Hello,

We look after road and canal banks, and our people still walk them with brush cutters. We want a radio-controlled slope lawn mower, so that the operator can stand on firm ground up to 80 m away. We expect to take 300 a year.

It must mow banks of 30 degrees, up, down and across, at 3.5 to 5 km/h on the level, with drive to the wheels rated at 1,400 W in all. We need a cut at least 450 mm wide, adjustable from 60 to 85 mm high. The blades must stay above the lower edge of the side guards at every setting, and they will meet stones.

Crews work six hours a day away from mains power. They carry petrol for other machines, and a fill should last half an hour. Any battery must charge from the 24 V, 2 A chargers in our vans.

To fit our trailers and gates, it may be 1,250 mm long, 950 mm wide and 500 mm high, and weigh 105 kg without fuel. Keep 40 mm clear beneath it. Holes and kerbs can hit a single wheel with 650 N upward. People lean on whatever holds the hand controls, so allow 250 N there. It works in wet grass and stands out in showers.

If the radio link or the power fails, the engine must stop and the wheels must hold on the bank. Someone beside the machine must be able to stop it too.

A small sheet-metal and welding shop will build it. It won't have forming tools or moulds made for this job, and its welders work by hand.

Regards,
Fleet manager

The designer's answer:

**What a 30 degree bank asks**

I size the drive at the mass limit of 105 kg. The pull down the bank is 105 x 9.81 x sin 30 = 515 N. On tyres of 152 mm radius, shared by four wheels, that is 515 x 0.152 / 4 = 19.6 N m each. Turning on the spot scrubs the tyres sideways. With a friction of 0.6 it takes at most about 24 N m a wheel.

Grip decides how many wheels are driven. Four driven wheels need a friction of tan 30 = 0.58. Two driven wheels that carry half the weight would need 1.15, which grass doesn't give. So all four wheels are driven, and the machine steers by running its sides at different speeds. That needs no linkage.

Tipping is no problem at this width. With a track of 712 mm, the centre of gravity would have to be 356 / tan 30 = 617 mm up, higher than the machine itself.

**Petrol for the blades, electricity for the wheels**

Six hours at about 3 kW is 18 kWh. Even lithium cells at 150 Wh/kg would weigh 120 kg, more than the whole machine may. A petrol engine is the answer, and the crews carry its fuel.

Driving the cutter electrically from that engine would add a large generator and motor and lose power in both. Instead a vertical-shaft engine of 224 cc and 7 hp turns the cutter directly. A V-belt takes off only what the wheels and controls need, for an 800 W generator. Pulleys of 80 and 63 mm turn it at 3,600 x 80 / 63 = 4,570 rpm.

Level mowing should draw about 20 A, and the generator gives 28 A. Climbing at full speed adds 515 N x 1.19 m/s = 613 W at the ground, or about 38 A more with losses. Two 12 V, 12 Ah lead-acid blocks in series supply the difference and suit the vans' chargers.

**Four wheels that lock by themselves**

Each wheel has a bought 24 V, 350 W gear motor, which makes 1,400 W in all. Two spur stages, 12:92 and 9:47, give 40:1, so 3,000 rpm becomes 75 rpm, or 4.3 km/h. The torque is 1.11 x 40 x 0.85 = 38 N m rated and 76 N m at twice the current. A spring-applied brake of 1 N m on each armature holds 40 N m at the wheel whenever current is missing, against the 19.6 N m needed.

The wheel's middle plane stands 83 mm outside the skirt, so a 650 N blow puts 54 N m into the side. A 4 mm motor plate backs the 3 mm skirt. Beside the motor's notch only 82 mm of the two plates reaches the deck, and there the thicker plate's stress would be about 54,000 x 2 / (82 x (3³ + 4³) / 12) = 174 MPa. That is too much for a joint the engine also shakes, so a 3 mm gusset behind each axle ties the motor plate to the deck.

The turned S355 hub is welded into a bought 6 inch rim. A 5 mm key drives it and one M8 bolt holds it.

**A flat deck that stays quiet at 60 Hz**

A pressed deck needs tooling, and a tube frame needs separate guards. A flat 3 mm S235 deck with a full-length plate welded down each side is frame and guard at once. It takes only laser cutting and hand welding.

The plate alone would drum under the engine, which runs at 60 Hz. Two beams cross from skirt to skirt and two bearers join them, all of 25 mm square tube with a 1.5 mm wall. The three M8 engine bolts pass through 4 mm plates welded into this frame. I estimate its lowest bounce and rocking at over 80 Hz, still to be tested. Side rails of 30 mm tube stiffen the deck's edges and carry the front leads.

**A cutter that slides on the crankshaft**

The cutting circle is 500 mm. A rigid bar would send every stone's blow into the crankshaft, so two 3 mm blades of 450 HB wear steel swing on pivots 140 mm from it. Each pulls 0.135 kg x 0.185 m x (377 rad/s)² = about 3,600 N. Hardened 42CrMo4 bushes carry them. Both long edges are ground, so a worn blade can be turned over for a second edge.

Raising the whole deck would need a lift. Instead the cutter's boss slides on a keyed C45 sleeve and is locked by two cone-point screws in dimples, at 55, 65, 75, 85 and 95 mm. A sprung ball holds each step while the screws are out. At 55 mm the blades are still 5 mm above the skirts' edge. At 95 mm the boss meets the pulley, which is recessed to let it rise that far. A rubber flap behind the cutter is there to stop what it throws to the rear.

In front, the deck alone would leave 134 mm open above the ground, where stones could fly out and a foot get in. Against stones, 23 chains of 6 mm hang there every 22.5 mm, welded to a bar that is screwed to the front tube. Even swung straight back they stay 35 mm short of the blades. Against feet, a fixed bar of 20 x 12 mm runs from skirt to skirt before the chains and leaves 57 mm above and below it. Pushing steadily against a stump on the level, the machine bears on it with up to 0.6 x 105 x 9.81 = 618 N, which puts at most 618 x 540 / 4 / 480 = 174 MPa into that bar. Facing down a 30 degree bank, 515 + 618 x cos 30 = 1,050 N puts in 295 MPa, and S235 yields at 235. Running into one at full speed brings 105 x 1.19² / 2 = 74 J. The bar springs back from only about 235² x 129,600 / (18 x 210,000) = 1,900 N mm, or 2 J, so it will bend.

**Dry electrics behind one panel**

A folded 1.5 mm box at the rear holds the batteries and an aluminium plate with two motor drivers, the control board, the regulator and the contactor. The 3 mm top plate overhangs the box and shelters its vents. Foam strips seal the switch panel at top and bottom, and the deck has four drains. The aerial stands outside the steel.

The top plate also carries the throttle's arm. A hand's 250 N acts 111 mm from the box's corner, across about 136 mm of plate: 27,700 / (136 x 9 / 6) = 136 MPa. S355 leaves a good margin.

Each circuit fed from the battery's plus post has its own fuse beside it. Front leads run through the rails and rear leads go straight into the box. Split glands and slit grommets let them pass with their plugs on. The ignition is earthed unless a relay is held in, so a lost signal or supply stops the engine. A red button on the middle cover cuts drive, ignition and brake current together.

**How 300 a year are made**

- Flat and folded steel is laser-cut and bent, and tubes and the foot bar are sawn, and drilled where needed.
- Hubs, pulleys and bushes are turned. Sleeve and boss also need some milling.
- Flap, seals and pads are die-cut.
- The chassis is powder coated after welding, and the chain curtain zinc-plated.
- Engine, gear motors, generator, tyres, chains, batteries, lamps and radio are bought.

**Assembly and service**

Flap, lamps, motors, wheels and chain curtain go onto the coated chassis first, then the engine from above, the generator with its pulley, and the engine's pulley. The belt is rolled on, and the generator swings 10 degrees each way on its plate to tighten it. Belt guard, electrics, batteries, panel, middle cover and throttle follow, and the cutter comes last, on one centre bolt. The switch panel comes off with four bolts for work on the electrics. Cutting height is changed from below, with the engine stopped.

**Check against the brief**

- Slope of 30 degrees: torque and braking met; grip on wet grass and the engine's lubrication at that tilt to be tested.
- Speed: met, 4.3 km/h. Wheel power: met, 1,400 W.
- Cut: met, 500 mm wide and 55 to 95 mm high in steps of 10, with the blades above the skirts' edge throughout.
- Stones: to be tested.
- Half an hour a fill: to be tested. At full power, about 2.6 litres an hour, 1.5 litres should last 35 minutes.
- Six-hour day: not shown, as it rests on the estimated 20 A and on few climbs. At full speed these take 20 + 38 - 28 = 30 A from the blocks, which 12 Ah bears for under 24 minutes. The day's share of climbing must be worked out, and the generator enlarged if it falls short.
- Charging at 24 V, 2 A: met, by two 12 V blocks in series.
- Size: met, 1,100 x 820 mm and 454 mm high with the throttle lever upright.
- Mass: not shown. About 95 kg dry is an estimate, too near 105 kg to rely on until a machine is weighed.
- Ground clearance: met, 50 mm.
- Wheel blow of 650 N: to be tested at the gusset welds.
- 250 N at the controls: met by estimate, about 136 MPa in the top plate.
- Radio at 80 m, and showers: to be tested.
- Small shop: met, as no steel part needs its own forming tool or mould.
- Stopping: met for a button on the machine, and for engine cut-off and wheel brakes except when only the drive fuse blows; missed for the blades, which run on after the engine is cut.

The model that follows has three weak spots that can hurt someone, and they must go before release. There is no blade brake, so the cutter runs down by itself. The engine needs a flywheel brake that comes on whenever the ignition is cut. Its torque, its heat and what holds it off while the engine runs have to be worked out with the engine's maker, and its stopping time tested.

The second is the drive's 125 A fuse. All four motors at their limit draw 4 x 36 = 144 A through it, which it bears only for minutes. Once it blows, the control circuit's own fuse still feeds the brakes and the ignition relay, so the machine could roll away. The controller must hold the sum to 125 A and drop both relays when the drive rail fails.

The rubber flap, the chain curtain and the foot bar must also be tested before release: with thrown stones, with a foot probe and in tall grass, which they may bend before the cut.

The third weak spot is the foot bar itself. It must be 16 mm thick instead of 12, which brings the push down a bank to 166 MPa. A stump hit at speed would still bend it, so it also needs sprung mounts, or proof that it keeps feet out when bent. A bent bar must be straightened or replaced before mowing on.

I accept the other weak spots. The tyres reach 160 mm beyond the cut on each side, so passes must overlap. The wheels have no speed sensors and no suspension.

design.py (build123d, millimetres) builds the pieces and their assembly, and ends with product, the parts list, where each made piece names the folder of its shop programs. Its other words: bodies: what moves as one, the first standing still; joins: how the copies of a body hold; joints: a tree, each at 0 in the pose drawn; after: joints that move first; holds_by: the pair that keeps a setting, or hand, or load; stops: copies that meet at the end of a range; loops: pins that close a linkage; couples: gears, screws, belts and cables; followers: pushed along until they touch; rolls: how it runs on the floor; cables: drawn only; order: each copy with the way it comes from, and how far; show: about six seconds of the product at work; along: threaded on before the wire is fixed; in_place: wound, tied or threaded where it sits; yearly: how many are made in a year; spec: the ratings, loads, sizes and flows of such a product; drives: what moves each axis; unit: two parts of one bought reducer or screw. Part 1 of 4:

FILE: design.py
"""Radio-controlled slope mower: a petrol engine turns the cutter and a generator, four gear motors drive the wheels."""

import functools
from math import acos, asin, cos, degrees, radians, sin, sqrt, tan

from build123d import *


# The lamps face -x and the machine's left side is -y. Heights are above the floor unless a group says otherwise.
CLEAR = {3: 3.4, 4: 4.5, 5: 5.5, 6: 6.6, 8: 9, 10: 11}  # clearance holes by thread
CLINCH_HOLE = 8.7  # seat of an M6 self-clinching nut
PANEL_T, PANEL_R = 1.5, 1.5  # gauge and inside bend radius of the light panels
HEAVY_T, HEAVY_R = 2, 2  # the same for lamp housings and straps
SEAM_W = 0.8  # width and depth of the seams of moulded and cast shells

# Wheels (4.10/3.50-6), measured from the wheel's middle plane outward
WHEELBASE, TRACK, TYRE_D, TYRE_W = 746, 712, 304, 108
AXLE_Z = TYRE_D / 2
BEAD_R, RIM_T, RIM_LIP_R, RIM_HALF, WELL_R = 76.2, 2, 91, 43, 60
TREAD_PITCHES, TREAD_DEPTH, TREAD_STEP, CROWN_DROP, SIDE_RIBS = 32, 4.5, 9, 6, 96
CHEVRON = ((-7, -7.5), (4.5, -7.5), (7.5, 0), (4.5, 7.5), (-7, 7.5), (-4, 0))  # a tread block: round the tyre, across it
HUB_D, HUB_NOSE_D, HUB_FLANGE_D, HUB_FLANGE_T, HUB_NOSE_L = 38, 32, 50, 5, 6
HUB_IN, HUB_OUT = -9, 29
VALVE_D, VALVE_R, VALVE_Z, VALVE_LEAN = 8.8, 68.5, 25.5, 35

# DIN 6885 keys: width, height, depth in the shaft, depth in the hub
KEY_5, KEY_8 = (5, 5, 3, 2.3), (8, 7, 4, 3.3)

# Chassis
DECK_L, DECK_W, DECK_T, DECK_Z = 974, 546, 3, 157
UNDER_Z = DECK_Z - DECK_T
SKIRT_T, SKIRT_Z = 3, 50
INNER_W = DECK_W - 2 * SKIRT_T
TUBE, TUBE_WALL, TUBE_R, VENT_D = 20, 1.5, 2.5, 4
CROSS_X = (-(DECK_L - TUBE) / 2, (DECK_L - TUBE) / 2)
# Two beams and two bearers carry the engine: it bounces and pitches on them at over 80 Hz, and runs at 60
BEARER, BEARER_Y, BEAM_X = 25, 64, (-200, 260)
BEARER_X0, BEARER_X1, BEARER_Z = BEAM_X[0] + BEARER / 2, BEAM_X[1] - BEARER / 2, UNDER_Z - BEARER / 2
RAIL, RAIL_Y, RAIL_X0, RAIL_X1 = 30, 238, -300, 272
RAIL_PLUG, RAIL_PLUG_T, RAIL_PLUG_R, RAIL_PLUG_X = 28, 5, 1.5, (RAIL_X0 + 10, RAIL_X1 - 4)
RAIL_PLUG_HOLES, RAIL_PLUG_SLIT = ((7.6, -4, 3), (3.6, 6, 7)), 2.5  # for the motor's and the lamp's lead: diameter, outward, up
NOTCH_W, NOTCH_Y = 84, 187  # the deck's cut-outs under the motors
MOTOR_PLATE_T, MOTOR_PLATE_U, MOTOR_PLATE_H = 4, (-66, 90), 72
GUSSET_L, GUSSET_H, GUSSET_T, GUSSET_TOE, GUSSET_SNIPE, GUSSET_BEHIND = 140, 66, 3, 12, 6, 60  # one behind each axle
DOUBLER_X1, DOUBLER_BORE, DOUBLER_T, ENGINE_PAD_X1, ENGINE_PAD_Y = 20, 70, 4, -140, 110
FLAP_W, FLAP_T, FLAP_X, FLAP_SCREW_Y = INNER_W - 12, 5, BEAM_X[1] + BEARER / 2, (-240, -120, 0, 120, 240)
FLAP_H, FLAP_R, FLAP_BAR_W, FLAP_BAR_T = UNDER_Z - 1 - SKIRT_Z, 3, 20, 2
FLAP_Z = SKIRT_Z + FLAP_H / 2
FLAP_SCREW_D, FLAP_SCREW_L, FLAP_PILOT_D = 4.8, 16, 3.8  # ST4.8 tapping screws
FOOT_BAR_T, FOOT_BAR_H, FOOT_BAR_Z = 12, 20, (UNDER_Z - TUBE) / 2  # half-way between the ground and the front tube
CURTAIN_W, CURTAIN_BAR_H, CURTAIN_BAR_T, CURTAIN_Z, CURTAIN_SCREW_Y = 516, 30, 3, 138, (-180, -60, 60, 180)  # the chains' top is level with the bar's middle
CHAIN_D, CHAIN_W, CHAIN_PITCH, CHAIN_LINKS, CHAIN_STEP, CHAINS = 6, 20, 18.5, 4, 22.5, 23  # too short to reach the blades

# Gear motor (24 V 350 W, 40:1), measured from the axle on the skirt's outer face: u along the skirt, v up, w outward
MOTOR_D, MOTOR_V, MOTOR_NOTCH_D = 101, 38.5, 104
FLANGE_W, CAN_W, CAP_W, BOSS_W = -14, -63, -74, -83
CAN_WALL, MOTOR_LEAD_V = 3, 18
CASE_R, CASE_SEAM, CASE_DEPTH = (46, 51), 18, 29  # radii about axle and countershaft
CASE_SCREWS = [(0, 135), (0, 195), (0, 235), (1, 270), (1, 0), (1, 65)]  # on which of the two, and at what angle
MOTOR_LUGS = ((-44, -28), (-10, -52), (44, -54), (76, -36))
STAGE_1, STAGE_2 = (1, 12, 92), (1.25, 9, 47)  # module and teeth
COUNTER_U = (STAGE_2[1] + STAGE_2[2]) * STAGE_2[0] / 2
GEAR_RATIO = STAGE_1[2] / STAGE_1[1] * STAGE_2[2] / STAGE_2[1]
AXLE_D, AXLE_KEY_L = 17, 32
WHEEL_W = (TRACK - DECK_W) / 2
AXLE_SHOULDER, AXLE_END = WHEEL_W + HUB_IN, WHEEL_W + HUB_OUT - 2
AXLE_KEY_W = (AXLE_SHOULDER + AXLE_END) / 2
ARMATURE_BEARINGS, AXLE_BEARINGS, AXLE_SEAL_W = (-78, -10), (31, 52), 66
AXLE_BEARING_D, AXLE_BEARING_W, NOSE_D = 47, 14, 56  # 6204
BRAKE_D, BRAKE_BORE, BRAKE_W, BRAKE_DISC_D, BRAKE_DISC_W, BRAKE_DISC_T = 90, 36, -2.5, 72, -16.5, 2

# Lamp housings and lamps; heights above the deck
HOUSING_W, HOUSING_H, HOUSING_TOP, HOUSING_FOOT, HOUSING_SLOPE = 150, 103, 45, 62, 22
HOUSING_Y = (DECK_W - HOUSING_W) / 2
LAMP_W, LAMP_H, LAMP_T, LAMP_Z = 118, 60, 14, 41
LAMP_BOLT_Y, LAMP_BOLT_Z, LAMP_SCREW_Y, LAMP_LEAD_D = 10, 89, 35, 12
BRACKET_W, BRACKET_H, BRACKET_NECK, BRACKET_SLOT, BRACKET_SLOT_Y = 120, 20, 86, 27, 38

# Engine (224 cc, vertical shaft); its own heights are above the deck, its x from the crankshaft
CRANK_X, CRANK_D, CRANK_END, PILOT_D = -113, 25, DECK_Z - 62, 62
ENGINE_PCD, ENGINE_BOLT_ANGLES = 203, (0, 120, 240)  # the usual three-bolt mounting face
CRANK_TAP_D, CRANK_TAP_PITCH, CENTRE_BOLT_L = 9.525, 25.4 / 24, 1.5 * 25.4  # 3/8-24 UNF
CYLINDER_Y, CYLINDER_Z, HEAD_X = -24, 94, -207
BORE_D, BORE_Y, THROW, ROD_L = 70, -8, 29, 95  # 70 x 58 gives 223 cc
CRANK_BEARINGS, GENERATOR_BEARINGS = (4, 140), (12, 104)
ROCKER_BOLTS = (80, 76)
TRIM_TILT, TRIM_Z, GRILLE_TILT, GRILLE_Z, HOOD_TOP = 9, 242, 7, 259, 284
CAP_AT, PULL_AT, CAP_SCOOP, PULL_SCOOP = (127, -82), (100, 110), 78, 48
# Half plans of the engine's covers, nose to tail
SHROUD_FOOT = ((-188, 0), (-185, 42), (-172, 70), (-148, 86), (-110, 99), (-55, 111), (0, 116), (55, 115), (95, 104), (124, 68), (136, 0))
TRIM_EDGE = ((-230, 0), (-229, 48), (-221, 81), (-192, 108), (-142, 126), (-70, 133), (0, 132), (60, 128), (100, 115), (132, 75), (146, 0))
GRILLE_EDGE = ((-187, 0), (-183, 26), (-172, 52), (-148, 79), (-105, 102), (-50, 113), (5, 116), (58, 115), (96, 105), (127, 70), (141, 0))
GRILLE_WAIST = ((-152, 0), (-149, 20), (-141, 41), (-122, 63), (-88, 84), (-42, 96), (6, 100), (54, 99), (90, 91), (122, 62), (138, 0))
GRILLE_CROWN = ((-92, 0), (-90, 10), (-85, 21), (-73, 33), (-52, 46), (-22, 56), (12, 62), (48, 63), (82, 58), (114, 42), (131, 0))
MESH_EDGE = ((-195, 24), (-150, 24), (-115, 27), (-80, 34), (-42, 46), (-4, 62), (28, 81), (46, 101), (55, 125))  # a honeycomb panel's edge toward the spine
MESH_PITCH, MESH_HOLE, MESH_RIM, HOOD_SINK, HOOD_WALL = 10, 6.8, 2.5, 1.5, 4
SPINE_CHANNELS = ((-102, 98, 20), (95, 80, 26))  # x, length, width
SPINE_SLOTS = ((-141, 12, 15), (-121, 6, 14), (-100, 6, 14), (-80, 6, 14), (-60, 6, 14), (61, 6, 21), (76, 5, 21), (91, 5, 21), (105, 6, 21), (121, 11, 21))
SHIELD = ((-155, 0), (-158, 11), (-172, 10), (-182, 0))  # half the seat of the nose's badge
CRESCENT = ((-212, 0), (-211, 32), (-204, 49), (-178, 64), (-195, 35), (-199, 0))  # half the seat of the type plate
SHROUD_Z, SHROUD_TILT, SHROUD_BOLT, TANK_X = 171, 4, (-135, 92), 92
TANK_WALL, TANK_SUMP_Y = 2.5, (-62, 116)  # the tank's wall, and the sides of its lower half
SHROUD_WEDGE = ((-56, 114, 193, 196), (4, 126, 192, 206), (92, 130, 192, 210))  # x, half width, underside, top
CRANK_KEY_L, CRANK_KEY_Z = 40, 129

# Belt drive under the deck (SPZ, grooves to ISO 4183)
BELT_CENTRES, BELT_Z, BELT_TOP, BELT_H = 248, 140, 9.7, 8
GENERATOR_X = CRANK_X + BELT_CENTRES
GROOVE_ANGLE, GROOVE_DEPTH, GROOVE_OVER = 34, 11, 2
ENGINE_PULLEY_D, GENERATOR_PULLEY_D, PULLEY_W = 80, 63, 16
ENGINE_PULLEY_HUB, GENERATOR_PULLEY_HUB = (50, 1, 10), (36, -8, 20)  # diameter, from and to about the belt
PULLEY_RECESS_D = 54  # under the engine pulley's hub, for the cutter's boss
PULLEY_SCREW_Z = 14
GENERATOR_D, GENERATOR_H, GENERATOR_SHAFT_D, GENERATOR_PCD, GENERATOR_PILOT_D = 124, 128, 15, 84, 50
GENERATOR_PLATE_T, GENERATOR_EAR_Y, GENERATOR_EAR_D, GENERATOR_HOLE = 5, 88, 32, (116, 88, 20)
GENERATOR_EARS = [(GENERATOR_X, s * GENERATOR_EAR_Y) for s in (-1, 1)]
GENERATOR_SWING = 10  # each way: 15 of slack to put the belt on, and 15 to take it up
GENERATOR_Z, GENERATOR_KEY_L, GENERATOR_KEY_Z = DECK_Z + GENERATOR_PLATE_T, 20, BELT_Z + 6
GUARD_X0, GUARD_X1, GUARD_W, GUARD_Z, GUARD_FLANGE, GUARD_END_H, GUARD_HOLE_D = -185, 200, 252, 126, 31, 22, 80
GUARD_SLOT_W, GUARD_SLOT_L = 20, 75  # from the crankshaft to the left
GUARD_BOLTS = [(x, y) for y in (-142, 142) for x in (-165, 0, 165)]

# Cutter
CUT_D, CUT_LOW, CUT_HIGH, CUT_STEP, CUT_HEIGHT = 500, SKIRT_Z + 5, 95, 10, 65  # at its lowest the skirts still reach 5 below the blades
BLADE_T, BLADE_W, BLADE_PIVOT_R, BLADE_EDGE_L, BLADE_BEVEL, BLADE_LAND, BLADE_HOLE_D = 3, 50, 140, 75, 25, 0.4, 20
BLADE_REACH = round(sqrt((CUT_D / 2) ** 2 - (BLADE_W / 2) ** 2)) - BLADE_PIVOT_R
BUSH_D, BUSH_BORE, BUSH_L, BUSH_CHAMFER, THRUST_D, THRUST_T = 19.8, 10.5, 3.5, 0.3, 30, 2.5
BUSH_FLANGE_D, BUSH_FLANGE_T, BUSH_RAMP, BUSH_SINK_D = 34, 5, 3, 22.4  # the countersink takes an ISO 10642 M10 head
HOLDER_T, HOLDER_D, HOLDER_END_D = 6, 92, 46
BOSS_D, BOSS_L, BOSS_SPIGOT_D, BOSS_BORE, BOSS_SCREW_Z, BOSS_KEYWAY_W = 66, 40, 54, 40, 17, 8.1
BOSS_NECK_D, BOSS_NECK_Z, BOSS_FLATS, BOSS_FLATS_Z = 52, 28, 62, 8
BOSS_SCREW_ANGLES, PLUNGER_ANGLE, CRANK_KEY_ANGLE = (90, 270), 135, 225  # round the spindle from its outer key; the stop pin is opposite that key
HOLDER_RISE = BUSH_L + THRUST_T  # from the cutting edge to the holder's underside
SPINDLE_D, SPINDLE_Z0, SPINDLE_Z1 = 39.92, 70, BELT_Z + ENGINE_PULLEY_HUB[1]
SPINDLE_KEY_L, SPINDLE_KEY_Z, SPINDLE_RECESS_D, SPINDLE_RECESS_L = 56, 41, 30, 12
SPINDLE_L = SPINDLE_Z1 - SPINDLE_Z0
SETTINGS = [cut + HOLDER_RISE + BOSS_SCREW_Z - SPINDLE_Z0 for cut in range(CUT_LOW, CUT_HIGH + 1, CUT_STEP)]  # heights of the dimples on the spindle
SCREW_DIMPLE_D, PLUNGER_DIMPLE_D = 6, 4  # cones of 90 degrees
DIMPLE_ROWS = [*[(angle, SCREW_DIMPLE_D) for angle in BOSS_SCREW_ANGLES], (PLUNGER_ANGLE, PLUNGER_DIMPLE_D)]
HEIGHT_SCREW_L, HEIGHT_SCREW_TIP, HEIGHT_SCREW_TURN = 20, 2, 720  # two turns draw its point out of the dimple
PLUNGER_L, PLUNGER_BALL_D, PLUNGER_R, PLUNGER_TRAVEL = 16, 4.5, 20.2, 1.2
STOP_PIN_D, STOP_PIN_L, STOP_PIN_WALL, STOP_PIN_R, STOP_SLOT_W, STOP_SLOT_R = 6, 16, 1.2, 17.7, 6.4, 17.4
STOP_D, STOP_T, STOP_SPIGOT_D, STOP_SPIGOT_L, STOP_BORE = 29.6, 5, 24.9, 10, 10

# Middle cover
COVER_X0, COVER_TOP_X0, COVER_X1, COVER_W, COVER_Z, COVER_FOOT, COVER_CORNER = 32, 52, 264, 302, 352, 29, 16
COVER_BOLTS = [(x, y) for y in (-166, 166) for x in (82, 218)]
STOP_BUTTON_X, BUTTON_HOLE_D = 187, 22.3  # 22 mm panel holes to IEC 60947-5-1

# Rear box, switch panel and top plate
BOX_X0, BOX_X1, BOX_W, BOX_Z, BOX_FLANGE = 275, 483.5, 368, 378, 28
TOP_X0, TOP_X1, TOP_W, TOP_T, TOP_CORNER = 271, 493, 558, 3, 8
PANEL_W, PANEL_GAP = 380, 1
PANEL_BOLTS = [(y, z) for z in (203, 321) for y in (-170, 170)]
BUTTON_Z, BUTTON_PITCH = 321, 43
BUTTON_Y = [BUTTON_PITCH * k for k in (-2, -1, 0, 1)]
SOCKET_Y, METER_Y, METER_Z, SOCKET_HOLE_D, METER_HOLE = 48, 116, 223, 22.3, (46, 27)
SIDE_GLAND_X, SIDE_GLANDS = 302, ((20, 175), (16, 205))  # thread and height
FRONT_GLAND_Z, FRONT_GLANDS = 177, ((20, 60), (16, -20), (16, -100))  # thread and y
BUTTON_L, SOCKET_L, METER_L = 34, 22, 20  # behind the panel's face
GROMMET_HOLE_D, AERIAL_Y, AERIAL_Z, AERIAL_HOLE_D = 20, 132, 365, 6.5
SILL_L, SILL_H, SILL_Z = BOX_W - 2 * BOX_FLANGE + 24, 14, (DECK_Z + 7, BOX_Z - 7)
SEAL_L, SEAL_W, SEAL_T, SEAL_R = BOX_W - 2 * BOX_FLANGE, 10, 2, 1  # foam, squeezed to the flanges' thickness
BOX_VENTS, BOX_VENT_L, BOX_VENT_W, BOX_VENT_Z = (330, 380, 430), 36, 3, 373  # in the shelter of the top plate
DRAINS, DRAIN_D = [(x, y) for x in (288, 460) for y in (-172, 172)], 5

# Throttle
ARM_X0, ARM_X1, ARM_Y, THROTTLE_X = 450, 571, -252, 529
THROTTLE_Z, THROTTLE_W, LEVER_L, LEVER_LEAN, LEVER_RANGE = BOX_Z - TUBE / 2, 38, 78, 22, (-52, 6)
THROTTLE_SPACER_L = 16.7
THROTTLE_Y = ARM_Y + TUBE / 2 + THROTTLE_W / 2

# Batteries (12 V 12 Ah blocks)
BATTERY_L, BATTERY_W, BATTERY_H, BATTERY_X, BATTERY_POST = 151, 98, 95, 392, (60, 30)
PAD_W, PAD_L, PAD_T, PAD_R, PAD_PITCH, PAD_FITTED = BATTERY_W - 8, 16, 6, 2, 100, 4  # foam squeezed by a third takes up the blocks' 1 mm of scatter
BATTERY_Y, BATTERY_Z, TRAY_H = BATTERY_L / 2, DECK_Z + PANEL_T + PAD_FITTED, 25
STRAP_W, STRAP_FOOT, STRAP_BOLT_X, STRAP_H = 40, 26, 65, BATTERY_Z - DECK_Z + BATTERY_H + HEAVY_T
STRAP_BOLTS = [(BATTERY_X + e * STRAP_BOLT_X, s * BATTERY_Y) for s in (-1, 1) for e in (-1, 1)]
FUSE_BOX, FUSE_FEET = (66, STRAP_W, 34), ((-41, 0), (41, 0))  # on the left strap, beside the plus post

# Electrics plate on the box's front wall; places on it are (y, height)
PLATE_W, PLATE_Z0, PLATE_Z1, PLATE_T = 306, 191, 359, 3
PLATE_X = BOX_X0 + PANEL_T
PLATE_STUDS = [(y, z) for z in (220, 330) for y in (-145, 145)]
BOARD_T, BOARD_HOLE_D, FET_V = 1.6, 3.2, 12
DRIVER_SIZE, DRIVER_HOLES = (120, 86), [(u, v) for v in (FET_V, -38, 38) for u in (-55, 55)]
CONTROL_SIZE, CONTROL_HOLES = (110, 76), [(u, v) for v in (-33, 33) for u in (-50, 50)]
STANDOFF_D, STANDOFF_L, UNIT_STUD_D, PLATE_STUD_D = 4.2, 8, 4, 5
DRIVER_AT, CONTROL_AT = ((-76, 314), (76, 314)), (-80, 231)
REGULATOR_AT, CONTACTOR_AT, RECEIVER_AT = (87, 231), (8, 231), (0, 330)
REGULATOR_FEET, CONTACTOR_FEET, CONTACTOR_POST = ((-39, 0), (39, 0)), ((0, -32), (0, 32)), (11, 46)
SPREADER_W, SPREADER_H, SPREADER_T = 122, 24, 3
GAP_PAD_W, GAP_PAD_H, GAP_PAD_T = 92, 20, 2.5  # the board squeezes it by a fifth
# Terminals and sockets, from the middle of their board
DRIVER_PLUGS = {"plus": (-43, -35), "minus": (43, -35), "front motor": (1, -6), "rear motor": (1, -24), "front brake": (-12, -15), "rear brake": (-1, -15), "signal": (-8, -37)}
CONTROL_PLUGS = {"supply": (-38, -31), "stop": (-24, -31), "ignition": (-8, -31), "left lamp": (8, -30), "right lamp": (19, -30), "coil": (31, -31),
                 "left driver": (-28, 32), "right driver": (6, 32), "panel": (34, 32), "receiver": (49, 0)}

# Transmitter: sections along it (distance from the tail, half width, underside, top), above the middle cover
REMOTE_AT, REMOTE_TURN = (197, -66), 1
REMOTE_ROWS = ((0, 4, 6, 14), (6, 11, -1, 24), (20, 16, -1, 38), (40, 19, 12, 54), (60, 21, 24, 63), (80, 21, 25, 67), (98, 19, 26, 68), (110, 14, 38, 67), (116, 6, 52, 64))
REMOTE_SEAM = ((-2, 8), (20, 24), (45, 42), (70, 51), (118, 58))

ON_FLOOR = (Align.CENTER, Align.CENTER, Align.MIN)
FROM_TOP = (Align.CENTER, Align.CENTER, Align.MAX)
FROM_CORNER = (Align.MIN, Align.MIN, Align.MIN)


def polar(r, angle):
    return r * cos(radians(angle)), r * sin(radians(angle))


def folded(points, t, r, plane):
    """Section of sheet t thick along a centre line, with bends of inside radius r."""
    with BuildSketch(plane) as section:
        with BuildLine():
            FilletPolyline(*points, radius=r + t / 2)
        trace(line_width=t)
    return section.sketch


def outline(points, plane=Plane.XY, r=0):
    """A closed outline, with its corners rounded by r."""
    with BuildSketch(plane) as shape:
        with BuildLine():
            Polyline(*points, close=True)
        make_face()
        if r:
            fillet(shape.vertices(), r)
    return shape.sketch


def both_halves(half):
    """Corners of a symmetric outline, from those of one half."""
    return [*half, *[(x, -y) for x, y in half[::-1] if y]]


def rounded(w, h, r, plane, at=(0, 0)):
    """A rectangle with round corners."""
    with BuildSketch(plane) as shape:
        with Locations(at):
            RectangleRounded(w, h, r)
    return shape.sketch


def belted(big, small, distance, plane=Plane.XY):
    """Outline round two circles of these radii: the first at the origin, the second along x."""
    a = degrees(acos((big - small) / distance))
    (x0, y0), (x1, y1) = polar(big, a), polar(small, a)
    with BuildSketch(plane) as shape:
        with BuildLine():
            ThreePointArc((x0, y0), (-big, 0), (x0, -y0))
            Line((x0, -y0), (distance + x1, -y1))
            ThreePointArc((distance + x1, -y1), (distance + small, 0), (distance + x1, y1))
            Line((distance + x1, y1), (x0, y0))
        make_face()
    return shape.sketch


def rod(d, z0, z1, at=(0, 0), mode=Mode.ADD):
    """Adds or cuts an upright round from z0 to z1."""
    with Locations((*at, z0)):
        Cylinder(d / 2, z1 - z0, align=ON_FLOOR, mode=mode)


def bore(d, z0, z1, at=(0, 0)):
    rod(d, z0, z1, at, Mode.SUBTRACT)


def block(x0, x1, y0, y1, z0, z1, mode=Mode.ADD):
    """Adds or cuts a block between these faces."""
    with Locations((x0, y0, z0)):
        Box(x1 - x0, y1 - y0, z1 - z0, align=FROM_CORNER, mode=mode)


def bar(d, a, b, mode=Mode.ADD):
    """Adds or cuts a round from point a to point b."""
    way = Vector(b) - Vector(a)
    with Locations(Plane(a, z_dir=way)):
        Cylinder(d / 2, way.length, align=ON_FLOOR, mode=mode)


def seam(shape, z):
    """Cuts the shadow line where two shells of this outline meet."""
    with BuildSketch(Plane.XY.offset(z)) as gap:
        offset(shape, 1)
        offset(shape, -SEAM_W, mode=Mode.SUBTRACT)
    extrude(gap.sketch, amount=SEAM_W, mode=Mode.SUBTRACT)


def keyway(key, d, z0, z1):
    """Cuts a hub's keyway toward +x in a bore of diameter d."""
    block(0, d / 2 + key[3], -key[0] / 2, key[0] / 2, z0, z1, Mode.SUBTRACT)


def keyseat(key, d, z, length):
    """Cuts a shaft's keyseat toward +x, with its middle at z."""
    with BuildSketch(Plane.YZ.offset(d / 2 - key[2])) as seat:
        with Locations((0, z)):
            SlotOverall(length, key[0], rotation=90)
    extrude(seat.sketch, amount=key[1], mode=Mode.SUBTRACT)


# ---------------------------------------------------------------- chassis

def make_deck():
    """Flat deck; its underside is z = 0."""
    with BuildPart() as deck:
        with BuildSketch():
            Rectangle(DECK_L, DECK_W)
            with GridLocations(WHEELBASE, DECK_W, 2, 2):
                RectangleRounded(NOTCH_W, DECK_W - 2 * NOTCH_Y, 6, mode=Mode.SUBTRACT)
            with Locations((CRANK_X, 0)):
                Circle(PILOT_D / 2, mode=Mode.SUBTRACT)
                with Locations(*[polar(ENGINE_PCD / 2, a) for a in ENGINE_BOLT_ANGLES]):
                    Circle(CLEAR[8] / 2, mode=Mode.SUBTRACT)
            with Locations((GENERATOR_X, 0)):
                RectangleRounded(*GENERATOR_HOLE, mode=Mode.SUBTRACT)
            for d, places in ((CLEAR[6], GUARD_BOLTS + STRAP_BOLTS), (8, GENERATOR_EARS), (6, COVER_BOLTS), (DRAIN_D, DRAINS)):  # studs are pressed into holes of their own size
                with Locations(*places):
                    Circle(d / 2, mode=Mode.SUBTRACT)
        extrude(amount=DECK_T)
    return deck.part


def motor_seat(x):
    """What a gear motor on the axle at x needs cut away: the notch for its can, and its bolt holes."""
    with BuildSketch() as seat:
        with Locations((x, MOTOR_V)):
            Circle(MOTOR_NOTCH_D / 2)
        with Locations(*[(x + u, v) for u, v in MOTOR_LUGS]):
            Circle(CLEAR[8] / 2)
    return seat.sketch


def make_side_skirt():
    """One plate a side, with y = 0 at the axles' height; turned end for end it serves the other side."""
    with BuildPart() as skirt:
        with BuildSketch() as plate:
            with Locations((0, SKIRT_Z - AXLE_Z)):
                Rectangle(DECK_L, UNDER_Z - SKIRT_Z, align=(Align.CENTER, Align.MIN))
            fillet(plate.vertices().group_by(Axis.Y)[0], 3)
            for x in (-WHEELBASE / 2, WHEELBASE / 2):
                add(motor_seat(x), mode=Mode.SUBTRACT)
        extrude(amount=SKIRT_T)
    return skirt.part


def make_motor_plate():
    """Doubles the skirt behind a gear motor"""
    with BuildPart() as plate:
        with BuildSketch() as shape:
            with Locations((MOTOR_PLATE_U[0], UNDER_Z - AXLE_Z)):
                Rectangle(MOTOR_PLATE_U[1] - MOTOR_PLATE_U[0], MOTOR_PLATE_H, align=(Align.MIN, Align.MAX))
            fillet(shape.vertices().group_by(Axis.Y)[0], 12)
            add(motor_seat(0), mode=Mode.SUBTRACT)
        extrude(amount=MOTOR_PLATE_T)
    return plate.part


def make_motor_gusset():
    """Braces a motor plate to the deck, so that the overhung wheel doesn't rock in step with the engine; its corner clears the plate's weld"""
    with BuildPart() as gusset:
        corners = [(0, -GUSSET_SNIPE), (0, -GUSSET_H), (GUSSET_TOE, -GUSSET_H), (GUSSET_L, -GUSSET_TOE), (GUSSET_L, 0), (GUSSET_SNIPE, 0)]
        extrude(outline(corners), amount=GUSSET_T)
    return gusset.part


def square_tube(side, length):
    """Square tube along x from 0."""
    with BuildPart() as tube:
        with BuildSketch(Plane.YZ):
            RectangleRounded(side, side, TUBE_R)
            RectangleRounded(side - 2 * TUBE_WALL, side - 2 * TUBE_WALL, TUBE_R - TUBE_WALL, mode=Mode.SUBTRACT)
        extrude(amount=length)
    return tube.part


def make_cross_tube():
    """Closes an end of the deck; the holes in its inner wall vent it for welding, and in front take the curtain's screws"""
    with BuildPart() as tube:
        add(square_tube(TUBE, INNER_W))
        for y in CURTAIN_SCREW_Y:
            bar(FLAP_PILOT_D, (INNER_W / 2 + y, -TUBE, 0), (INNER_W / 2 + y, 0, 0), Mode.SUBTRACT)
    return tube.part


def make_engine_beam():
    """Runs from skirt to skirt; the holes in its rear wall take the flap's screws and vent it for welding"""
    with BuildPart() as beam:
        add(square_tube(BEARER, INNER_W))
        for y in FLAP_SCREW_Y:
            bar(FLAP_PILOT_D, (INNER_W / 2 + y, -BEARER, 0), (INNER_W / 2 + y, 0, 0), Mode.SUBTRACT)
    return beam.part


def make_engine_bearer():
    """Runs from beam to beam under engine and generator, close beside the belt"""
    length = BEARER_X1 - BEARER_X0
    with BuildPart() as bearer:
        add(square_tube(BEARER, length))
        bore(VENT_D, -BEARER, 0, (length / 2, 0))
    return bearer.part


def make_side_rail():
    """Stiffens the deck and carries the leads of the front motor and lamp."""
    return square_tube(RAIL, RAIL_X1 - RAIL_X0)


def make_rail_grommet():
    """Rubber plug in a rail's end that grips both leads; they slip in through slits, with their plugs on"""
    with BuildPart() as plug:
        with BuildSketch():
            RectangleRounded(RAIL_PLUG, RAIL_PLUG, RAIL_PLUG_R)
            for d, *at in RAIL_PLUG_HOLES:
                with Locations(tuple(at)):
                    Circle(d / 2, mode=Mode.SUBTRACT)
                    Rectangle(RAIL_PLUG_SLIT, RAIL_PLUG, align=(Align.CENTER, Align.MIN), mode=Mode.SUBTRACT)
        extrude(amount=RAIL_PLUG_T)
    return plug.part


def make_throttle_arm():
    with BuildPart() as arm:
        add(square_tube(TUBE, ARM_X1 - ARM_X0))
        bar(CLEAR[6], (THROTTLE_X - ARM_X0, -TUBE, 0), (THROTTLE_X - ARM_X0, TUBE, 0), Mode.SUBTRACT)
    return arm.part


def make_engine_doubler():
    """Ties the bearers together under the engine's pilot and rear foot; x is from the crankshaft"""
    with BuildPart() as plate:
        with BuildSketch():
            with Locations((BEARER_X0 - CRANK_X, 0)):
                Rectangle(DOUBLER_X1 - BEARER_X0, 2 * BEARER_Y - BEARER, align=(Align.MIN, Align.CENTER))
            Circle(DOUBLER_BORE / 2, mode=Mode.SUBTRACT)
            with Locations(polar(ENGINE_PCD / 2, ENGINE_BOLT_ANGLES[0])):
                Circle(CLEAR[8] / 2, mode=Mode.SUBTRACT)
        extrude(amount=DOUBLER_T)
    return plate.part


def make_engine_pad():
    """Fills the corner of beam and bearer under one of the engine's front feet; x is from the crankshaft"""
    inner = BEARER_Y + BEARER / 2
    with BuildPart() as pad:
        with BuildSketch() as shape:
            with Locations((BEARER_X0 - CRANK_X, inner)):
                Rectangle(ENGINE_PAD_X1 - BEARER_X0, ENGINE_PAD_Y - inner, align=(Align.MIN, Align.MIN))
            fillet(shape.vertices().group_by(Axis.Y)[-1].sort_by(Axis.X)[-1], 12)
            with Locations(polar(ENGINE_PCD / 2, ENGINE_BOLT_ANGLES[1])):
                Circle(CLEAR[8] / 2, mode=Mode.SUBTRACT)
        extrude(amount=DOUBLER_T)
    return pad.part


def make_rear_flap():
    """Hangs from skirt to skirt behind the cutter, stops what it throws, and gives way to the ground"""
    with BuildPart() as flap:
        with BuildSketch():
            RectangleRounded(FLAP_W, FLAP_H, FLAP_R)
            with Locations(*[(y, BEARER_Z - FLAP_Z) for y in FLAP_SCREW_Y]):
                Circle(CLEAR[5] / 2, mode=Mode.SUBTRACT)
        extrude(amount=FLAP_T)
    return flap.part


def make_flap_bar():
    """Clamps the flap to the rear beam"""
    with BuildPart() as strip:
        with BuildSketch():
            RectangleRounded(FLAP_W, FLAP_BAR_W, FLAP_R)
            with Locations(*[(y, 0) for y in FLAP_SCREW_Y]):
                Circle(CLEAR[5] / 2, mode=Mode.SUBTRACT)
        extrude(amount=FLAP_BAR_T)
    return strip.part


def make_foot_bar():
    """Runs from skirt to skirt across the front opening and keeps feet out"""
    with BuildPart() as foot_bar:
        Box(FOOT_BAR_T, INNER_W, FOOT_BAR_H)
    return foot_bar.part


def make_curtain_bar():
    """Carries the front curtain's chains, with its screws above them"""
    with BuildPart() as strip:
        with BuildSketch():
            RectangleRounded(CURTAIN_W, CURTAIN_BAR_H, FLAP_R)
            with Locations(*[(y, UNDER_Z - TUBE / 2 - CURTAIN_Z) for y in CURTAIN_SCREW_Y]):
                Circle(CLEAR[5] / 2, mode=Mode.SUBTRACT)
        extrude(amount=CURTAIN_BAR_T)
    return strip.part


@functools.cache
def make_curtain_chain():
    """Bought chain that hangs from y = 0, with its first link flat on the bar; the links are drawn square and a little into each other"""
    length = CHAIN_PITCH + 2 * CHAIN_D
    with BuildPart() as link:
        with BuildSketch():
            SlotOverall(length, CHAIN_W, rotation=90)
            SlotOverall(CHAIN_PITCH, CHAIN_W - 2 * CHAIN_D, rotation=90, mode=Mode.SUBTRACT)
        extrude(amount=CHAIN_D / 2, both=True)
    with BuildPart() as chain:
        for k in range(CHAIN_LINKS):
            add(Pos(0, -length / 2 - k * (CHAIN_PITCH + 0.5), CHAIN_D / 2) * Rot(0, 90 * (k % 2), 0) * link.part)
    return chain.part


def make_lamp_housing():
    """Front face at x = 0 with two cheeks and a sloping top folded back from it; open behind."""
    t, half, bend, slope = HEAVY_T, HOUSING_W / 2, HEAVY_T + HEAVY_R, tan(radians(HOUSING_SLOPE))
    corner = HOUSING_H - t / 2 * tan(radians(45 - HOUSING_SLOPE / 2))
    shoulder = HOUSING_H - bend - 2
    with BuildPart() as housing:
        extrude(folded([(bend + 1, t / 2 - half), (t / 2, t / 2 - half), (t / 2, half - t / 2), (bend + 1, half - t / 2)], t, HEAVY_R, Plane.XY), amount=shoulder, dir=(0, 0, 1))
        cheek = [(bend, 0), (HOUSING_FOOT, 0), (HOUSING_TOP, HOUSING_H + HOUSING_TOP * slope), (bend, HOUSING_H + bend * slope)]
        for y in (-half, half - t):
            extrude(outline(cheek, Plane.XZ.offset(-y)), amount=t, dir=(0, 1, 0))
        top = [(t / 2, shoulder - 5), (t / 2, corner), (HOUSING_TOP, corner + (HOUSING_TOP - t / 2) * slope)]
        extrude(folded(top, t, HEAVY_R, Plane.XZ), amount=half - bend, both=True)
        roof = Plane((0, 0, HOUSING_H), x_dir=(1, 0, slope), z_dir=(-slope, 0, 1))
        with Locations(roof * Pos(bend + 1, 0)):  # widens to the cheeks, where the corners are welded
            Box(HOUSING_TOP - bend + 1, HOUSING_W - 2 * t - 1, t, align=(Align.MIN, Align.CENTER, Align.MAX))
        with BuildSketch(Plane.YZ):
            with Locations((-LAMP_BOLT_Y, LAMP_BOLT_Z), (LAMP_BOLT_Y, LAMP_BOLT_Z)):
                Circle(CLEAR[5] / 2)
            with Locations((-LAMP_SCREW_Y, LAMP_Z), (0, LAMP_Z), (LAMP_SCREW_Y, LAMP_Z)):
                Circle(LAMP_LEAD_D / 2)  # for the lamp's lead and screw heads
        extrude(amount=t, mode=Mode.SUBTRACT)
    return housing.part


def make_lamp_bracket():
    """Slotted bright plate behind a lamp; y is the height above the deck."""
    with BuildPart() as bracket:
        with BuildSketch():
            with Locations((0, LAMP_BOLT_Z)):
                RectangleRounded(BRACKET_W, BRACKET_H, 6)
            with Locations((0, LAMP_Z + 6)):
                RectangleRounded(LAMP_W - 6, LAMP_H - 8, 6)
            with Locations((0, (LAMP_Z + LAMP_BOLT_Z) / 2)):
                Rectangle(BRACKET_NECK, LAMP_BOLT_Z - LAMP_Z)
            with Locations((-BRACKET_SLOT_Y, LAMP_BOLT_Z + 1), (BRACKET_SLOT_Y, LAMP_BOLT_Z + 1)):
                SlotOverall(BRACKET_SLOT, CLEAR[6], mode=Mode.SUBTRACT)
            with Locations((-LAMP_BOLT_Y, LAMP_BOLT_Z), (LAMP_BOLT_Y, LAMP_BOLT_Z)):
                Circle(CLEAR[5] / 2, mode=Mode.SUBTRACT)
            with Locations((-LAMP_SCREW_Y, LAMP_Z), (LAMP_SCREW_Y, LAMP_Z)):
                Circle(CLEAR[4] / 2, mode=Mode.SUBTRACT)
            with Locations((0, LAMP_Z)):
                Circle(LAMP_LEAD_D / 2, mode=Mode.SUBTRACT)
        extrude(amount=PANEL_T)
    return bracket.part


def make_rear_box():
    """Front wall and both sides in one sheet, with return flanges for the switch panel; it stands on z = 0."""
    t, half = PANEL_T, (BOX_W - PANEL_T) / 2
    x0, x1, lip = BOX_X0 + t / 2, BOX_X1 - t / 2, BOX_W / 2 - BOX_FLANGE
    with BuildPart() as box:
        extrude(folded([(x1, -lip), (x1, -half), (x0, -half), (x0, half), (x1, half), (x1, lip)], t, PANEL_R, Plane.XY), amount=BOX_Z - DECK_Z, dir=(0, 0, 1))
        with BuildSketch(Plane.YZ.offset(BOX_X0)):
            for d, y, z in [*[(d + 0.3, y, FRONT_GLAND_Z) for d, y in FRONT_GLANDS], *[(PLATE_STUD_D, *at) for at in PLATE_STUDS], (AERIAL_HOLE_D, AERIAL_Y, AERIAL_Z)]:
                with Locations((y, z - DECK_Z)):
                    Circle(d / 2)
        extrude(amount=t, mode=Mode.SUBTRACT)
        with BuildSketch(Plane.XZ):
            for d, x, z in [*[(d + 0.3, SIDE_GLAND_X, z) for d, z in SIDE_GLANDS], (GROMMET_HOLE_D, WHEELBASE / 2, AXLE_Z + MOTOR_LEAD_V)]:
                with Locations((x, z - DECK_Z)):
                    Circle(d / 2)
            with Locations(*[(x, BOX_VENT_Z - DECK_Z) for x in BOX_VENTS]):
                SlotOverall(BOX_VENT_L, BOX_VENT_W)
        extrude(amount=BOX_W, both=True, mode=Mode.SUBTRACT)
        with BuildSketch(Plane.YZ.offset(BOX_X1)):
            with Locations(*[(y, z - DECK_Z) for y, z in PANEL_BOLTS]):
                Circle(CLINCH_HOLE / 2)
        extrude(amount=-t, mode=Mode.SUBTRACT)
    return box.part


def make_box_sill():
    """Welded behind the box's flanges, one on the deck and one under the top plate, to frame the opening"""
    with BuildPart() as sill:
        with BuildSketch():
            Rectangle(SILL_L, SILL_H)
        extrude(amount=PANEL_T)
    return sill.part


def make_panel_seal():
    """Self-adhesive foam strip between a sill and the switch panel"""
    with BuildPart() as seal:
        with BuildSketch():
            RectangleRounded(SEAL_L, SEAL_W, SEAL_R)
        extrude(amount=SEAL_T)
    return seal.part


def make_top_plate():
    with BuildPart() as plate:
        with BuildSketch():
            RectangleRounded(TOP_X1 - TOP_X0, TOP_W, TOP_CORNER)
        extrude(amount=TOP_T)
    return plate.part


def make_switch_panel():
    """The box's rear wall; its x is the machine's y and its y the height."""
    with BuildPart() as panel:
        with BuildSketch():
            with Locations((0, (DECK_Z + BOX_Z) / 2)):
                RectangleRounded(PANEL_W, BOX_Z - DECK_Z - 2 * PANEL_GAP, 2)
            with Locations(*PANEL_BOLTS):
                Circle(CLEAR[6] / 2, mode=Mode.SUBTRACT)
            with Locations(*[(y, BUTTON_Z) for y in BUTTON_Y]):
                Circle(BUTTON_HOLE_D / 2, mode=Mode.SUBTRACT)
            with Locations((SOCKET_Y, METER_Z)):
                Circle(SOCKET_HOLE_D / 2, mode=Mode.SUBTRACT)
            with Locations((METER_Y, METER_Z)):
                Rectangle(*METER_HOLE, mode=Mode.SUBTRACT)
        extrude(amount=PANEL_T)
    return panel.part


def make_middle_cover():
    """Hat over the generator, open at both ends; its sides run on ahead of the top. It stands on z = 0."""
    t, half, high, bend = PANEL_T, (COVER_W - PANEL_T) / 2, COVER_Z - DECK_Z, PANEL_T + PANEL_R
    toe = COVER_W / 2 + COVER_FOOT
    with BuildPart() as cover:
        hat = [(-toe, t / 2), (-half, t / 2), (-half, high - t / 2), (half, high - t / 2), (half, t / 2), (toe, t / 2)]
        extrude(folded(hat, t, PANEL_R, Plane.YZ.offset(COVER_X0)), amount=COVER_X1 - COVER_X0, dir=(1, 0, 0))
        with BuildSketch(Plane.XZ):
            with Locations((COVER_X0, high)):
                Rectangle(COVER_TOP_X0 - COVER_X0, bend + 1 + COVER_CORNER, align=(Align.MIN, Align.MAX))
            with Locations((COVER_X0, high - bend - 1)):
                RectangleRounded(4 * COVER_CORNER, 4 * COVER_CORNER, COVER_CORNER, align=(Align.MIN, Align.MAX), mode=Mode.SUBTRACT)
        extrude(amount=COVER_W, both=True, mode=Mode.SUBTRACT)
        for at in COVER_BOLTS:
            bore(CLEAR[6], 0, t, at)
        bore(BUTTON_HOLE_D, high - t, high, (STOP_BUTTON_X, 0))
    return cover.part


def make_belt_guard():
    """Pan under the belt, with its floor on z = 0; the front beam closes one end and a tab between the bearers the other"""
    t, half, high, bend = PANEL_T, (GUARD_W - PANEL_T) / 2, UNDER_Z - GUARD_Z, PANEL_T + PANEL_R
    toe = GUARD_W / 2 + GUARD_FLANGE
    with BuildPart() as guard:
        hat = [(-toe, high - t / 2), (-half, high - t / 2), (-half, t / 2), (half, t / 2), (half, high - t / 2), (toe, high - t / 2)]
        extrude(folded(hat, t, PANEL_R, Plane.YZ.offset(GUARD_X0)), amount=GUARD_X1 - GUARD_X0, dir=(1, 0, 0))
        end = GUARD_X1 + bend + t
        extrude(folded([(GUARD_X1 - bend, t / 2), (end, t / 2), (end, GUARD_END_H)], t, PANEL_R, Plane.XZ), amount=BEARER_Y - BEARER / 2 - bend, both=True)
        bore(GUARD_HOLE_D, 0, t, (CRANK_X, 0))
        with BuildSketch():  # lets a socket onto the height screws' lock nuts at the highest cut
            with Locations((CRANK_X, -GUARD_SLOT_L / 2)):
                SlotOverall(GUARD_SLOT_L, GUARD_SLOT_W, rotation=90)
        extrude(amount=t, mode=Mode.SUBTRACT)
        for at in GUARD_BOLTS:
            bore(CLEAR[6], high - t, high, at)
    return guard.part


# ---------------------------------------------------------------- wheel hub, belt drive and cutter

def make_wheel_hub():
    """Welded into the rim against its flange; the bore and keyway fit the motor's 17 mm shaft."""
    seat = -RIM_T
    with BuildPart() as hub:
        rod(HUB_D, HUB_IN, HUB_OUT - HUB_NOSE_L)
        rod(HUB_NOSE_D, HUB_IN, HUB_OUT)
        rod(HUB_FLANGE_D, seat - HUB_FLANGE_T, seat)
        bore(AXLE_D, HUB_IN, HUB_OUT)
        rims = hub.edges().filter_by(GeomType.CIRCLE).group_by(Axis.Z)
        chamfer(rims[0] + rims[-1] + rims[-2].sort_by(SortBy.RADIUS)[-1:], 0.5)
        keyway(KEY_5, AXLE_D, HUB_IN, HUB_OUT)
    return hub.part


def groove_half(depth):
    """Half the width of an SPZ groove at this depth under its rim."""
    return BELT_TOP / 2 - depth * tan(radians(GROOVE_ANGLE / 2))


def pulley(datum_d, hub, shaft_d, key):
    """SPZ pulley with its groove on z = 0"""
    rim = datum_d / 2 + GROOVE_OVER
    with BuildPart() as wheel:
        rod(2 * rim, -PULLEY_W / 2, PULLEY_W / 2)
        rod(*hub)
        bore(shaft_d, -PULLEY_W / 2, hub[2])
        circles = wheel.edges().filter_by(GeomType.CIRCLE)
        chamfer(circles.filter_by(lambda e: e.radius > rim - 1 or e.radius < shaft_d / 2 + 1), 0.5)
        root, mouth = groove_half(GROOVE_DEPTH), groove_half(-1)
        revolve(outline([(rim - GROOVE_DEPTH, -root), (rim + 1, -mouth), (rim + 1, mouth), (rim - GROOVE_DEPTH, root)], Plane.XZ), Axis.Z, mode=Mode.SUBTRACT)
        keyway(key, shaft_d, *hub[1:])
    return wheel.part


def make_engine_pulley():
    """Recessed from below, so that the cutter's boss can rise into it"""
    with BuildPart() as wheel:
        add(pulley(ENGINE_PULLEY_D, ENGINE_PULLEY_HUB, CRANK_D, KEY_8))
        bore(PULLEY_RECESS_D, -PULLEY_W / 2, ENGINE_PULLEY_HUB[1])
        chamfer(wheel.edges().filter_by(GeomType.CIRCLE).group_by(Axis.Z)[0].sort_by(SortBy.RADIUS)[0], 0.5)
    return wheel.part


def make_generator_pulley():
    with BuildPart() as wheel:
        add(pulley(GENERATOR_PULLEY_D, GENERATOR_PULLEY_HUB, GENERATOR_SHAFT_D, KEY_5))
        bar(6, (0, 0, PULLEY_SCREW_Z), (0, GENERATOR_PULLEY_HUB[0] / 2, PULLEY_SCREW_Z), Mode.SUBTRACT)
    return wheel.part


def make_generator_plate():
    """Swings about its -y ear and locks in the slot of the other, to tension the belt"""
    pivot, ear = (0, -GENERATOR_EAR_Y), GENERATOR_EAR_D / 2
    with BuildPart() as plate:
        with BuildSketch():
            add(belted(GENERATOR_D / 2, ear, GENERATOR_EAR_Y), rotation=-90)
            Circle(GENERATOR_D / 2)
            with BuildLine(mode=Mode.PRIVATE):
                swing = CenterArc(pivot, 2 * GENERATOR_EAR_Y, 90 - GENERATOR_SWING, 2 * GENERATOR_SWING)
            SlotArc(swing, GENERATOR_EAR_D)
            Rectangle(swing.length + GENERATOR_EAR_D - 2, GENERATOR_EAR_Y, align=(Align.CENTER, Align.MIN))
            SlotArc(swing, CLEAR[8], mode=Mode.SUBTRACT)
            with Locations(pivot):
                Circle(CLEAR[8] / 2, mode=Mode.SUBTRACT)
            Circle(GENERATOR_PILOT_D / 2 + 0.2, mode=Mode.SUBTRACT)
            with PolarLocations(GENERATOR_PCD / 2, 4, 45):
                Circle(CLEAR[6] / 2, mode=Mode.SUBTRACT)
        extrude(amount=GENERATOR_PLATE_T)
    return plate.part


def make_cutter_spindle():
    """Sleeve keyed on the 25 mm crankshaft end, with its bolt sunk in it. The cutter slides along its outer key;
    rows of dimples give the cutting heights, and a slot for the stop pin keeps the cutter from sliding off"""
    r = SPINDLE_D / 2
    with BuildPart() as sleeve:
        rod(SPINDLE_D, 0, SPINDLE_L)
        keyseat(KEY_8, SPINDLE_D, SPINDLE_KEY_Z, SPINDLE_KEY_L)
        bore(CRANK_D, 0, SPINDLE_L)
        bore(SPINDLE_RECESS_D, 0, SPINDLE_RECESS_L)
        ends = sleeve.edges().filter_by(GeomType.CIRCLE).group_by(Axis.Z)
        chamfer(ends[0] + ends[-1], 0.5)
        with Locations(Rot(0, 0, CRANK_KEY_ANGLE)):
            Box(CRANK_D / 2 + KEY_8[3], KEY_8[0], SPINDLE_L, align=(Align.MIN, Align.CENTER, Align.MIN), mode=Mode.SUBTRACT)
        with BuildSketch(Plane.YZ.offset(-STOP_SLOT_R)):
            with Locations((0, SETTINGS[0] - STOP_PIN_D / 2)):
                SlotOverall(2 * SPINDLE_L, STOP_SLOT_W, align=(Align.MIN, Align.CENTER), rotation=90)
        extrude(amount=-r, mode=Mode.SUBTRACT)
        for angle, d in DIMPLE_ROWS:
            with Locations(*[Plane((*polar(r, angle), z), z_dir=(*polar(-1, angle), 0)) for z in SETTINGS]):
                Cone(d / 2, 0, d / 2, align=ON_FLOOR, mode=Mode.SUBTRACT)
    return sleeve.part


def make_stop_washer():
    """Clamps the spindle from inside its recess; its spigot centres it"""
    with BuildPart() as washer:
        rod(STOP_D, -STOP_T, 0)
        rod(STOP_SPIGOT_D, 0, STOP_SPIGOT_L)
        rims = washer.edges().filter_by(GeomType.CIRCLE).group_by(Axis.Z)
        chamfer(rims[0] + rims[-1], 0.5)
        bore(STOP_BORE, -STOP_T, STOP_SPIGOT_L)
    return washer.part


def make_cutter_boss():
    """Welded into the blade holder. A sprung ball finds each height and holds the cutter there while two cone-point screws
    are run into their dimples and locked on the flats"""
    with BuildPart() as boss:
        rod(BOSS_SPIGOT_D, 0, HOLDER_T)
        rod(BOSS_D, HOLDER_T, BOSS_NECK_Z)
        rod(BOSS_NECK_D, BOSS_NECK_Z, BOSS_L)
        bore(BOSS_BORE, 0, BOSS_L)
        rims = boss.edges().filter_by(GeomType.CIRCLE).group_by(Axis.Z)
        chamfer(rims[0] + rims[-1] + rims[-2].sort_by(SortBy.RADIUS)[-1:], 0.5)
        keyway((BOSS_KEYWAY_W, *KEY_8[1:]), BOSS_BORE, 0, BOSS_L)
        with BuildSketch(Plane.XY.offset(BOSS_FLATS_Z)):
            Circle(BOSS_D)
            Rectangle(2 * BOSS_D, BOSS_FLATS, mode=Mode.SUBTRACT)
        extrude(amount=BOSS_L, mode=Mode.SUBTRACT)
        for angle, d in (*[(a, 8) for a in (*BOSS_SCREW_ANGLES, PLUNGER_ANGLE)], (180, STOP_PIN_D)):
            bar(d, (*polar(BOSS_BORE / 2 - 2, angle), BOSS_SCREW_Z), (*polar(BOSS_D, angle), BOSS_SCREW_Z), Mode.SUBTRACT)
    return boss.part


def make_blade_holder():
    """Flat bar with a blade pivot at each end"""
    with BuildPart() as holder:
        with BuildSketch():
            for angle in (0, 180):
                add(belted(HOLDER_D / 2, HOLDER_END_D / 2, BLADE_PIVOT_R), rotation=angle)
            Circle(BOSS_SPIGOT_D / 2 + 0.15, mode=Mode.SUBTRACT)
            with PolarLocations(BLADE_PIVOT_R, 2):
                Circle(10.5 / 2, mode=Mode.SUBTRACT)
        extrude(amount=HOLDER_T)
    return holder.part


def make_blade():
    """Straight flat blade of tough boron steel about its pivot, bevelled on both long edges so that it can be swapped when worn"""
    half, run = BLADE_W / 2, (BLADE_T - BLADE_LAND) / tan(radians(BLADE_BEVEL))
    with BuildPart() as blade:
        with BuildSketch():
            Circle(half)
            Rectangle(BLADE_REACH, BLADE_W, align=(Align.MIN, Align.CENTER))
            Circle(BLADE_HOLE_D / 2, mode=Mode.SUBTRACT)
        extrude(amount=BLADE_T)
        for s in (-1, 1):
            bevel = [(s * half, BLADE_LAND), (s * half, BLADE_T), (s * (half - run), BLADE_T)]
            extrude(outline(bevel, Plane.YZ.offset(BLADE_REACH)), amount=BLADE_EDGE_L, dir=(-1, 0, 0), mode=Mode.SUBTRACT)
    return blade.part


def make_blade_bush():
    """Carries a blade on its flange, which shields the sunk bolt; its spigot is a little longer than the blade is thick"""
    with BuildPart() as bush:
        rod(BUSH_FLANGE_D, -BUSH_FLANGE_T, 0)
        rod(BUSH_D, 0, BUSH_L)
        chamfer(bush.edges().filter_by(GeomType.CIRCLE).sort_by(Axis.Z)[0], BUSH_RAMP)
        chamfer(bush.edges().filter_by(GeomType.CIRCLE).sort_by(Axis.Z)[-1], BUSH_CHAMFER)
        with Locations(Plane((0, 0, -BUSH_FLANGE_T), z_dir=(0, 0, -1))):
            CounterSinkHole(BUSH_BORE / 2, BUSH_SINK_D / 2, counter_sink_angle=90)
    return bush.part


# ---------------------------------------------------------------- inside the rear box

def make_battery_tray():
    """Its upturned ends hold the batteries sideways through a pad each"""
    half, t = BATTERY_L + PAD_FITTED + PANEL_T / 2, PANEL_T
    with BuildPart() as tray:
        extrude(folded([(-half, TRAY_H), (-half, t / 2), (half, t / 2), (half, TRAY_H)], t, PANEL_R, Plane.YZ), amount=PAD_W / 2, both=True)
    return tray.part

def make_battery_pad():
    """Self-adhesive foam strip under and beside the batteries"""
    with BuildPart() as pad:
        with BuildSketch():
            RectangleRounded(PAD_W, PAD_L, PAD_R)
        extrude(amount=PAD_T)
    return pad.part


def make_battery_strap():
    """Crosses the middle of a battery and draws it down on its pads"""
    t, top = HEAVY_T, STRAP_H - HEAVY_T / 2
    leg = BATTERY_W / 2 + HEAVY_R + t / 2
    toe = leg + STRAP_FOOT
    with BuildPart() as strap:
        extrude(folded([(-toe, t / 2), (-leg, t / 2), (-leg, top), (leg, top), (leg, t / 2), (toe, t / 2)], t, HEAVY_R, Plane.XZ), amount=STRAP_W / 2, both=True)
        for x in (-STRAP_BOLT_X, STRAP_BOLT_X):
            bore(CLINCH_HOLE, 0, t, (x, 0))
        for at in FUSE_FEET:
            bore(UNIT_STUD_D, STRAP_H - t, STRAP_H, at)
    return strap.part


STANDOFFS = [(y + u, z + v) for (y, z), holes in (*[(at, DRIVER_HOLES) for at in DRIVER_AT], (CONTROL_AT, CONTROL_HOLES)) for u, v in holes]
UNIT_STUDS = [(y + u, z + v) for (y, z), feet in ((REGULATOR_AT, REGULATOR_FEET), (CONTACTOR_AT, CONTACTOR_FEET)) for u, v in feet]


def make_electrics_plate():
    """Carries the boards and power parts and leads their heat into the box; x is the machine's y, y the height"""
    with BuildPart() as plate:
        with BuildSketch():
            with Locations((0, (PLATE_Z0 + PLATE_Z1) / 2)):
                RectangleRounded(PLATE_W, PLATE_Z1 - PLATE_Z0, 4)
            for d, places in ((CLEAR[5], PLATE_STUDS), (STANDOFF_D, STANDOFFS), (UNIT_STUD_D, UNIT_STUDS)):
                with Locations(*places):
                    Circle(d / 2, mode=Mode.SUBTRACT)
        extrude(amount=PLATE_T)
    return plate.part


def make_heat_spreader():
    """Fills the gap under a driver's transistors; two of the board's standoffs locate it"""
    with BuildPart() as spreader:
        with BuildSketch():
            with Locations((0, FET_V)):
                RectangleRounded(SPREADER_W, SPREADER_H, 3)
            with Locations(*DRIVER_HOLES[:2]):
                Circle(CLEAR[4] / 2, mode=Mode.SUBTRACT)
        extrude(amount=SPREADER_T)
    return spreader.part


def bare_board(size, holes):
    with BuildPart() as board:
        with BuildSketch():
            Rectangle(*size)
            with Locations(*holes):
                Circle(BOARD_HOLE_D / 2, mode=Mode.SUBTRACT)
        extrude(amount=BOARD_T)
    return board.part


def make_driver_board():
    """MOSFET H-bridge for the two motors of one side, with a fuse, a shunt and a brake socket for each"""
    return bare_board(DRIVER_SIZE, DRIVER_HOLES)


def make_control_board():
    """Microcontroller, its 5 V supply, and the relays for contactor, brakes, ignition and lamps"""
    return bare_board(CONTROL_SIZE, CONTROL_HOLES)


# ---------------------------------------------------------------- bought: wheel

def make_rim():
    """Two pressed halves welded back to back, for a 6 inch bead seat."""
    t = RIM_T
    tyre_side = [(WELL_R + t, 0), (WELL_R + t, 20), (BEAD_R, 30), (BEAD_R, RIM_HALF), (RIM_LIP_R - 3, RIM_HALF), (RIM_LIP_R, RIM_HALF + 3), (RIM_LIP_R, RIM_HALF + 7)]
    seen_side = [(RIM_LIP_R - t, RIM_HALF + 7), (RIM_LIP_R - t - 3, RIM_HALF + t), (BEAD_R - t, RIM_HALF + t), (BEAD_R - t, 31), (WELL_R, 21), (WELL_R, t)]
    with BuildPart() as rim:
        with BuildSketch(Plane.XZ) as section:
            with BuildLine():
                Polyline((HUB_D / 2 + 0.1, 0), *tyre_side, *seen_side, (HUB_D / 2 + 0.1, t), close=True)
            make_face()
            for corner, r in ((seen_side[2], 3), (seen_side[3], 5), (seen_side[4], 4), (seen_side[5], 8)):
                fillet(section.vertices().sort_by_distance((*corner, 0))[0], r)
            mirror(about=Plane.XZ)
        revolve(axis=Axis.Z)
        revolve(outline([(HUB_D / 2 + 0.1, t), (32, t), (27, 6), (23, 7), (22, 12), (HUB_D / 2 + 0.1, 12)], Plane.XZ), Axis.Z)  # collar round the hub
        for s in (-1, 1):
            revolve(outline([(38, s * t), (41, s * (t + 2)), (46, s * (t + 2)), (49, s * t)], Plane.XZ), Axis.Z)  # stiffening bead
        with Locations(VALVE_PLACE):
            Cylinder(VALVE_D / 2, 10, mode=Mode.SUBTRACT)
    return rim.part


VALVE_PLACE = Rot(0, 0, -50) * Pos(VALVE_R, 0, VALVE_Z) * Rot(0, -VALVE_LEAN, 0)


def make_valve():
    with BuildPart() as valve:
        revolve(outline([(0, -4), (6, -4), (6, -1), (VALVE_D / 2, -1), (VALVE_D / 2, 8), (3.3, 14), (3.3, 17), (4.2, 17), (4.2, 27), (0, 27)], Plane.XZ), Axis.Z)
    return valve.part


def tread_pitch():
    """Two rows of blocks, laid like bricks and pointing opposite ways; the shoulders cut the outer ones short."""
    crown, edge = TYRE_D / 2, TYRE_W / 2 - 4
    with BuildPart() as blocks:
        for k in range(-6, 7):
            turn, way = 180 / TREAD_PITCHES * (k % 2), 1 - 2 * (k % 2)
            face = Plane((*polar(crown - 16, turn), k * TREAD_STEP), x_dir=(*polar(1, turn + 90), 0), z_dir=(*polar(1, turn), 0))
            extrude(outline([(way * u, v) for u, v in CHEVRON], face), amount=20, dir=face.z_dir)
        profile = ((crown, TREAD_STEP), (crown - CROWN_DROP / 4, 3 * TREAD_STEP), (crown - CROWN_DROP, edge), (crown - 12, edge), (crown - 6, 0))
        revolve(outline(both_halves(profile), Plane.XZ), Axis.Z, mode=Mode.INTERSECT)
    return blocks.part
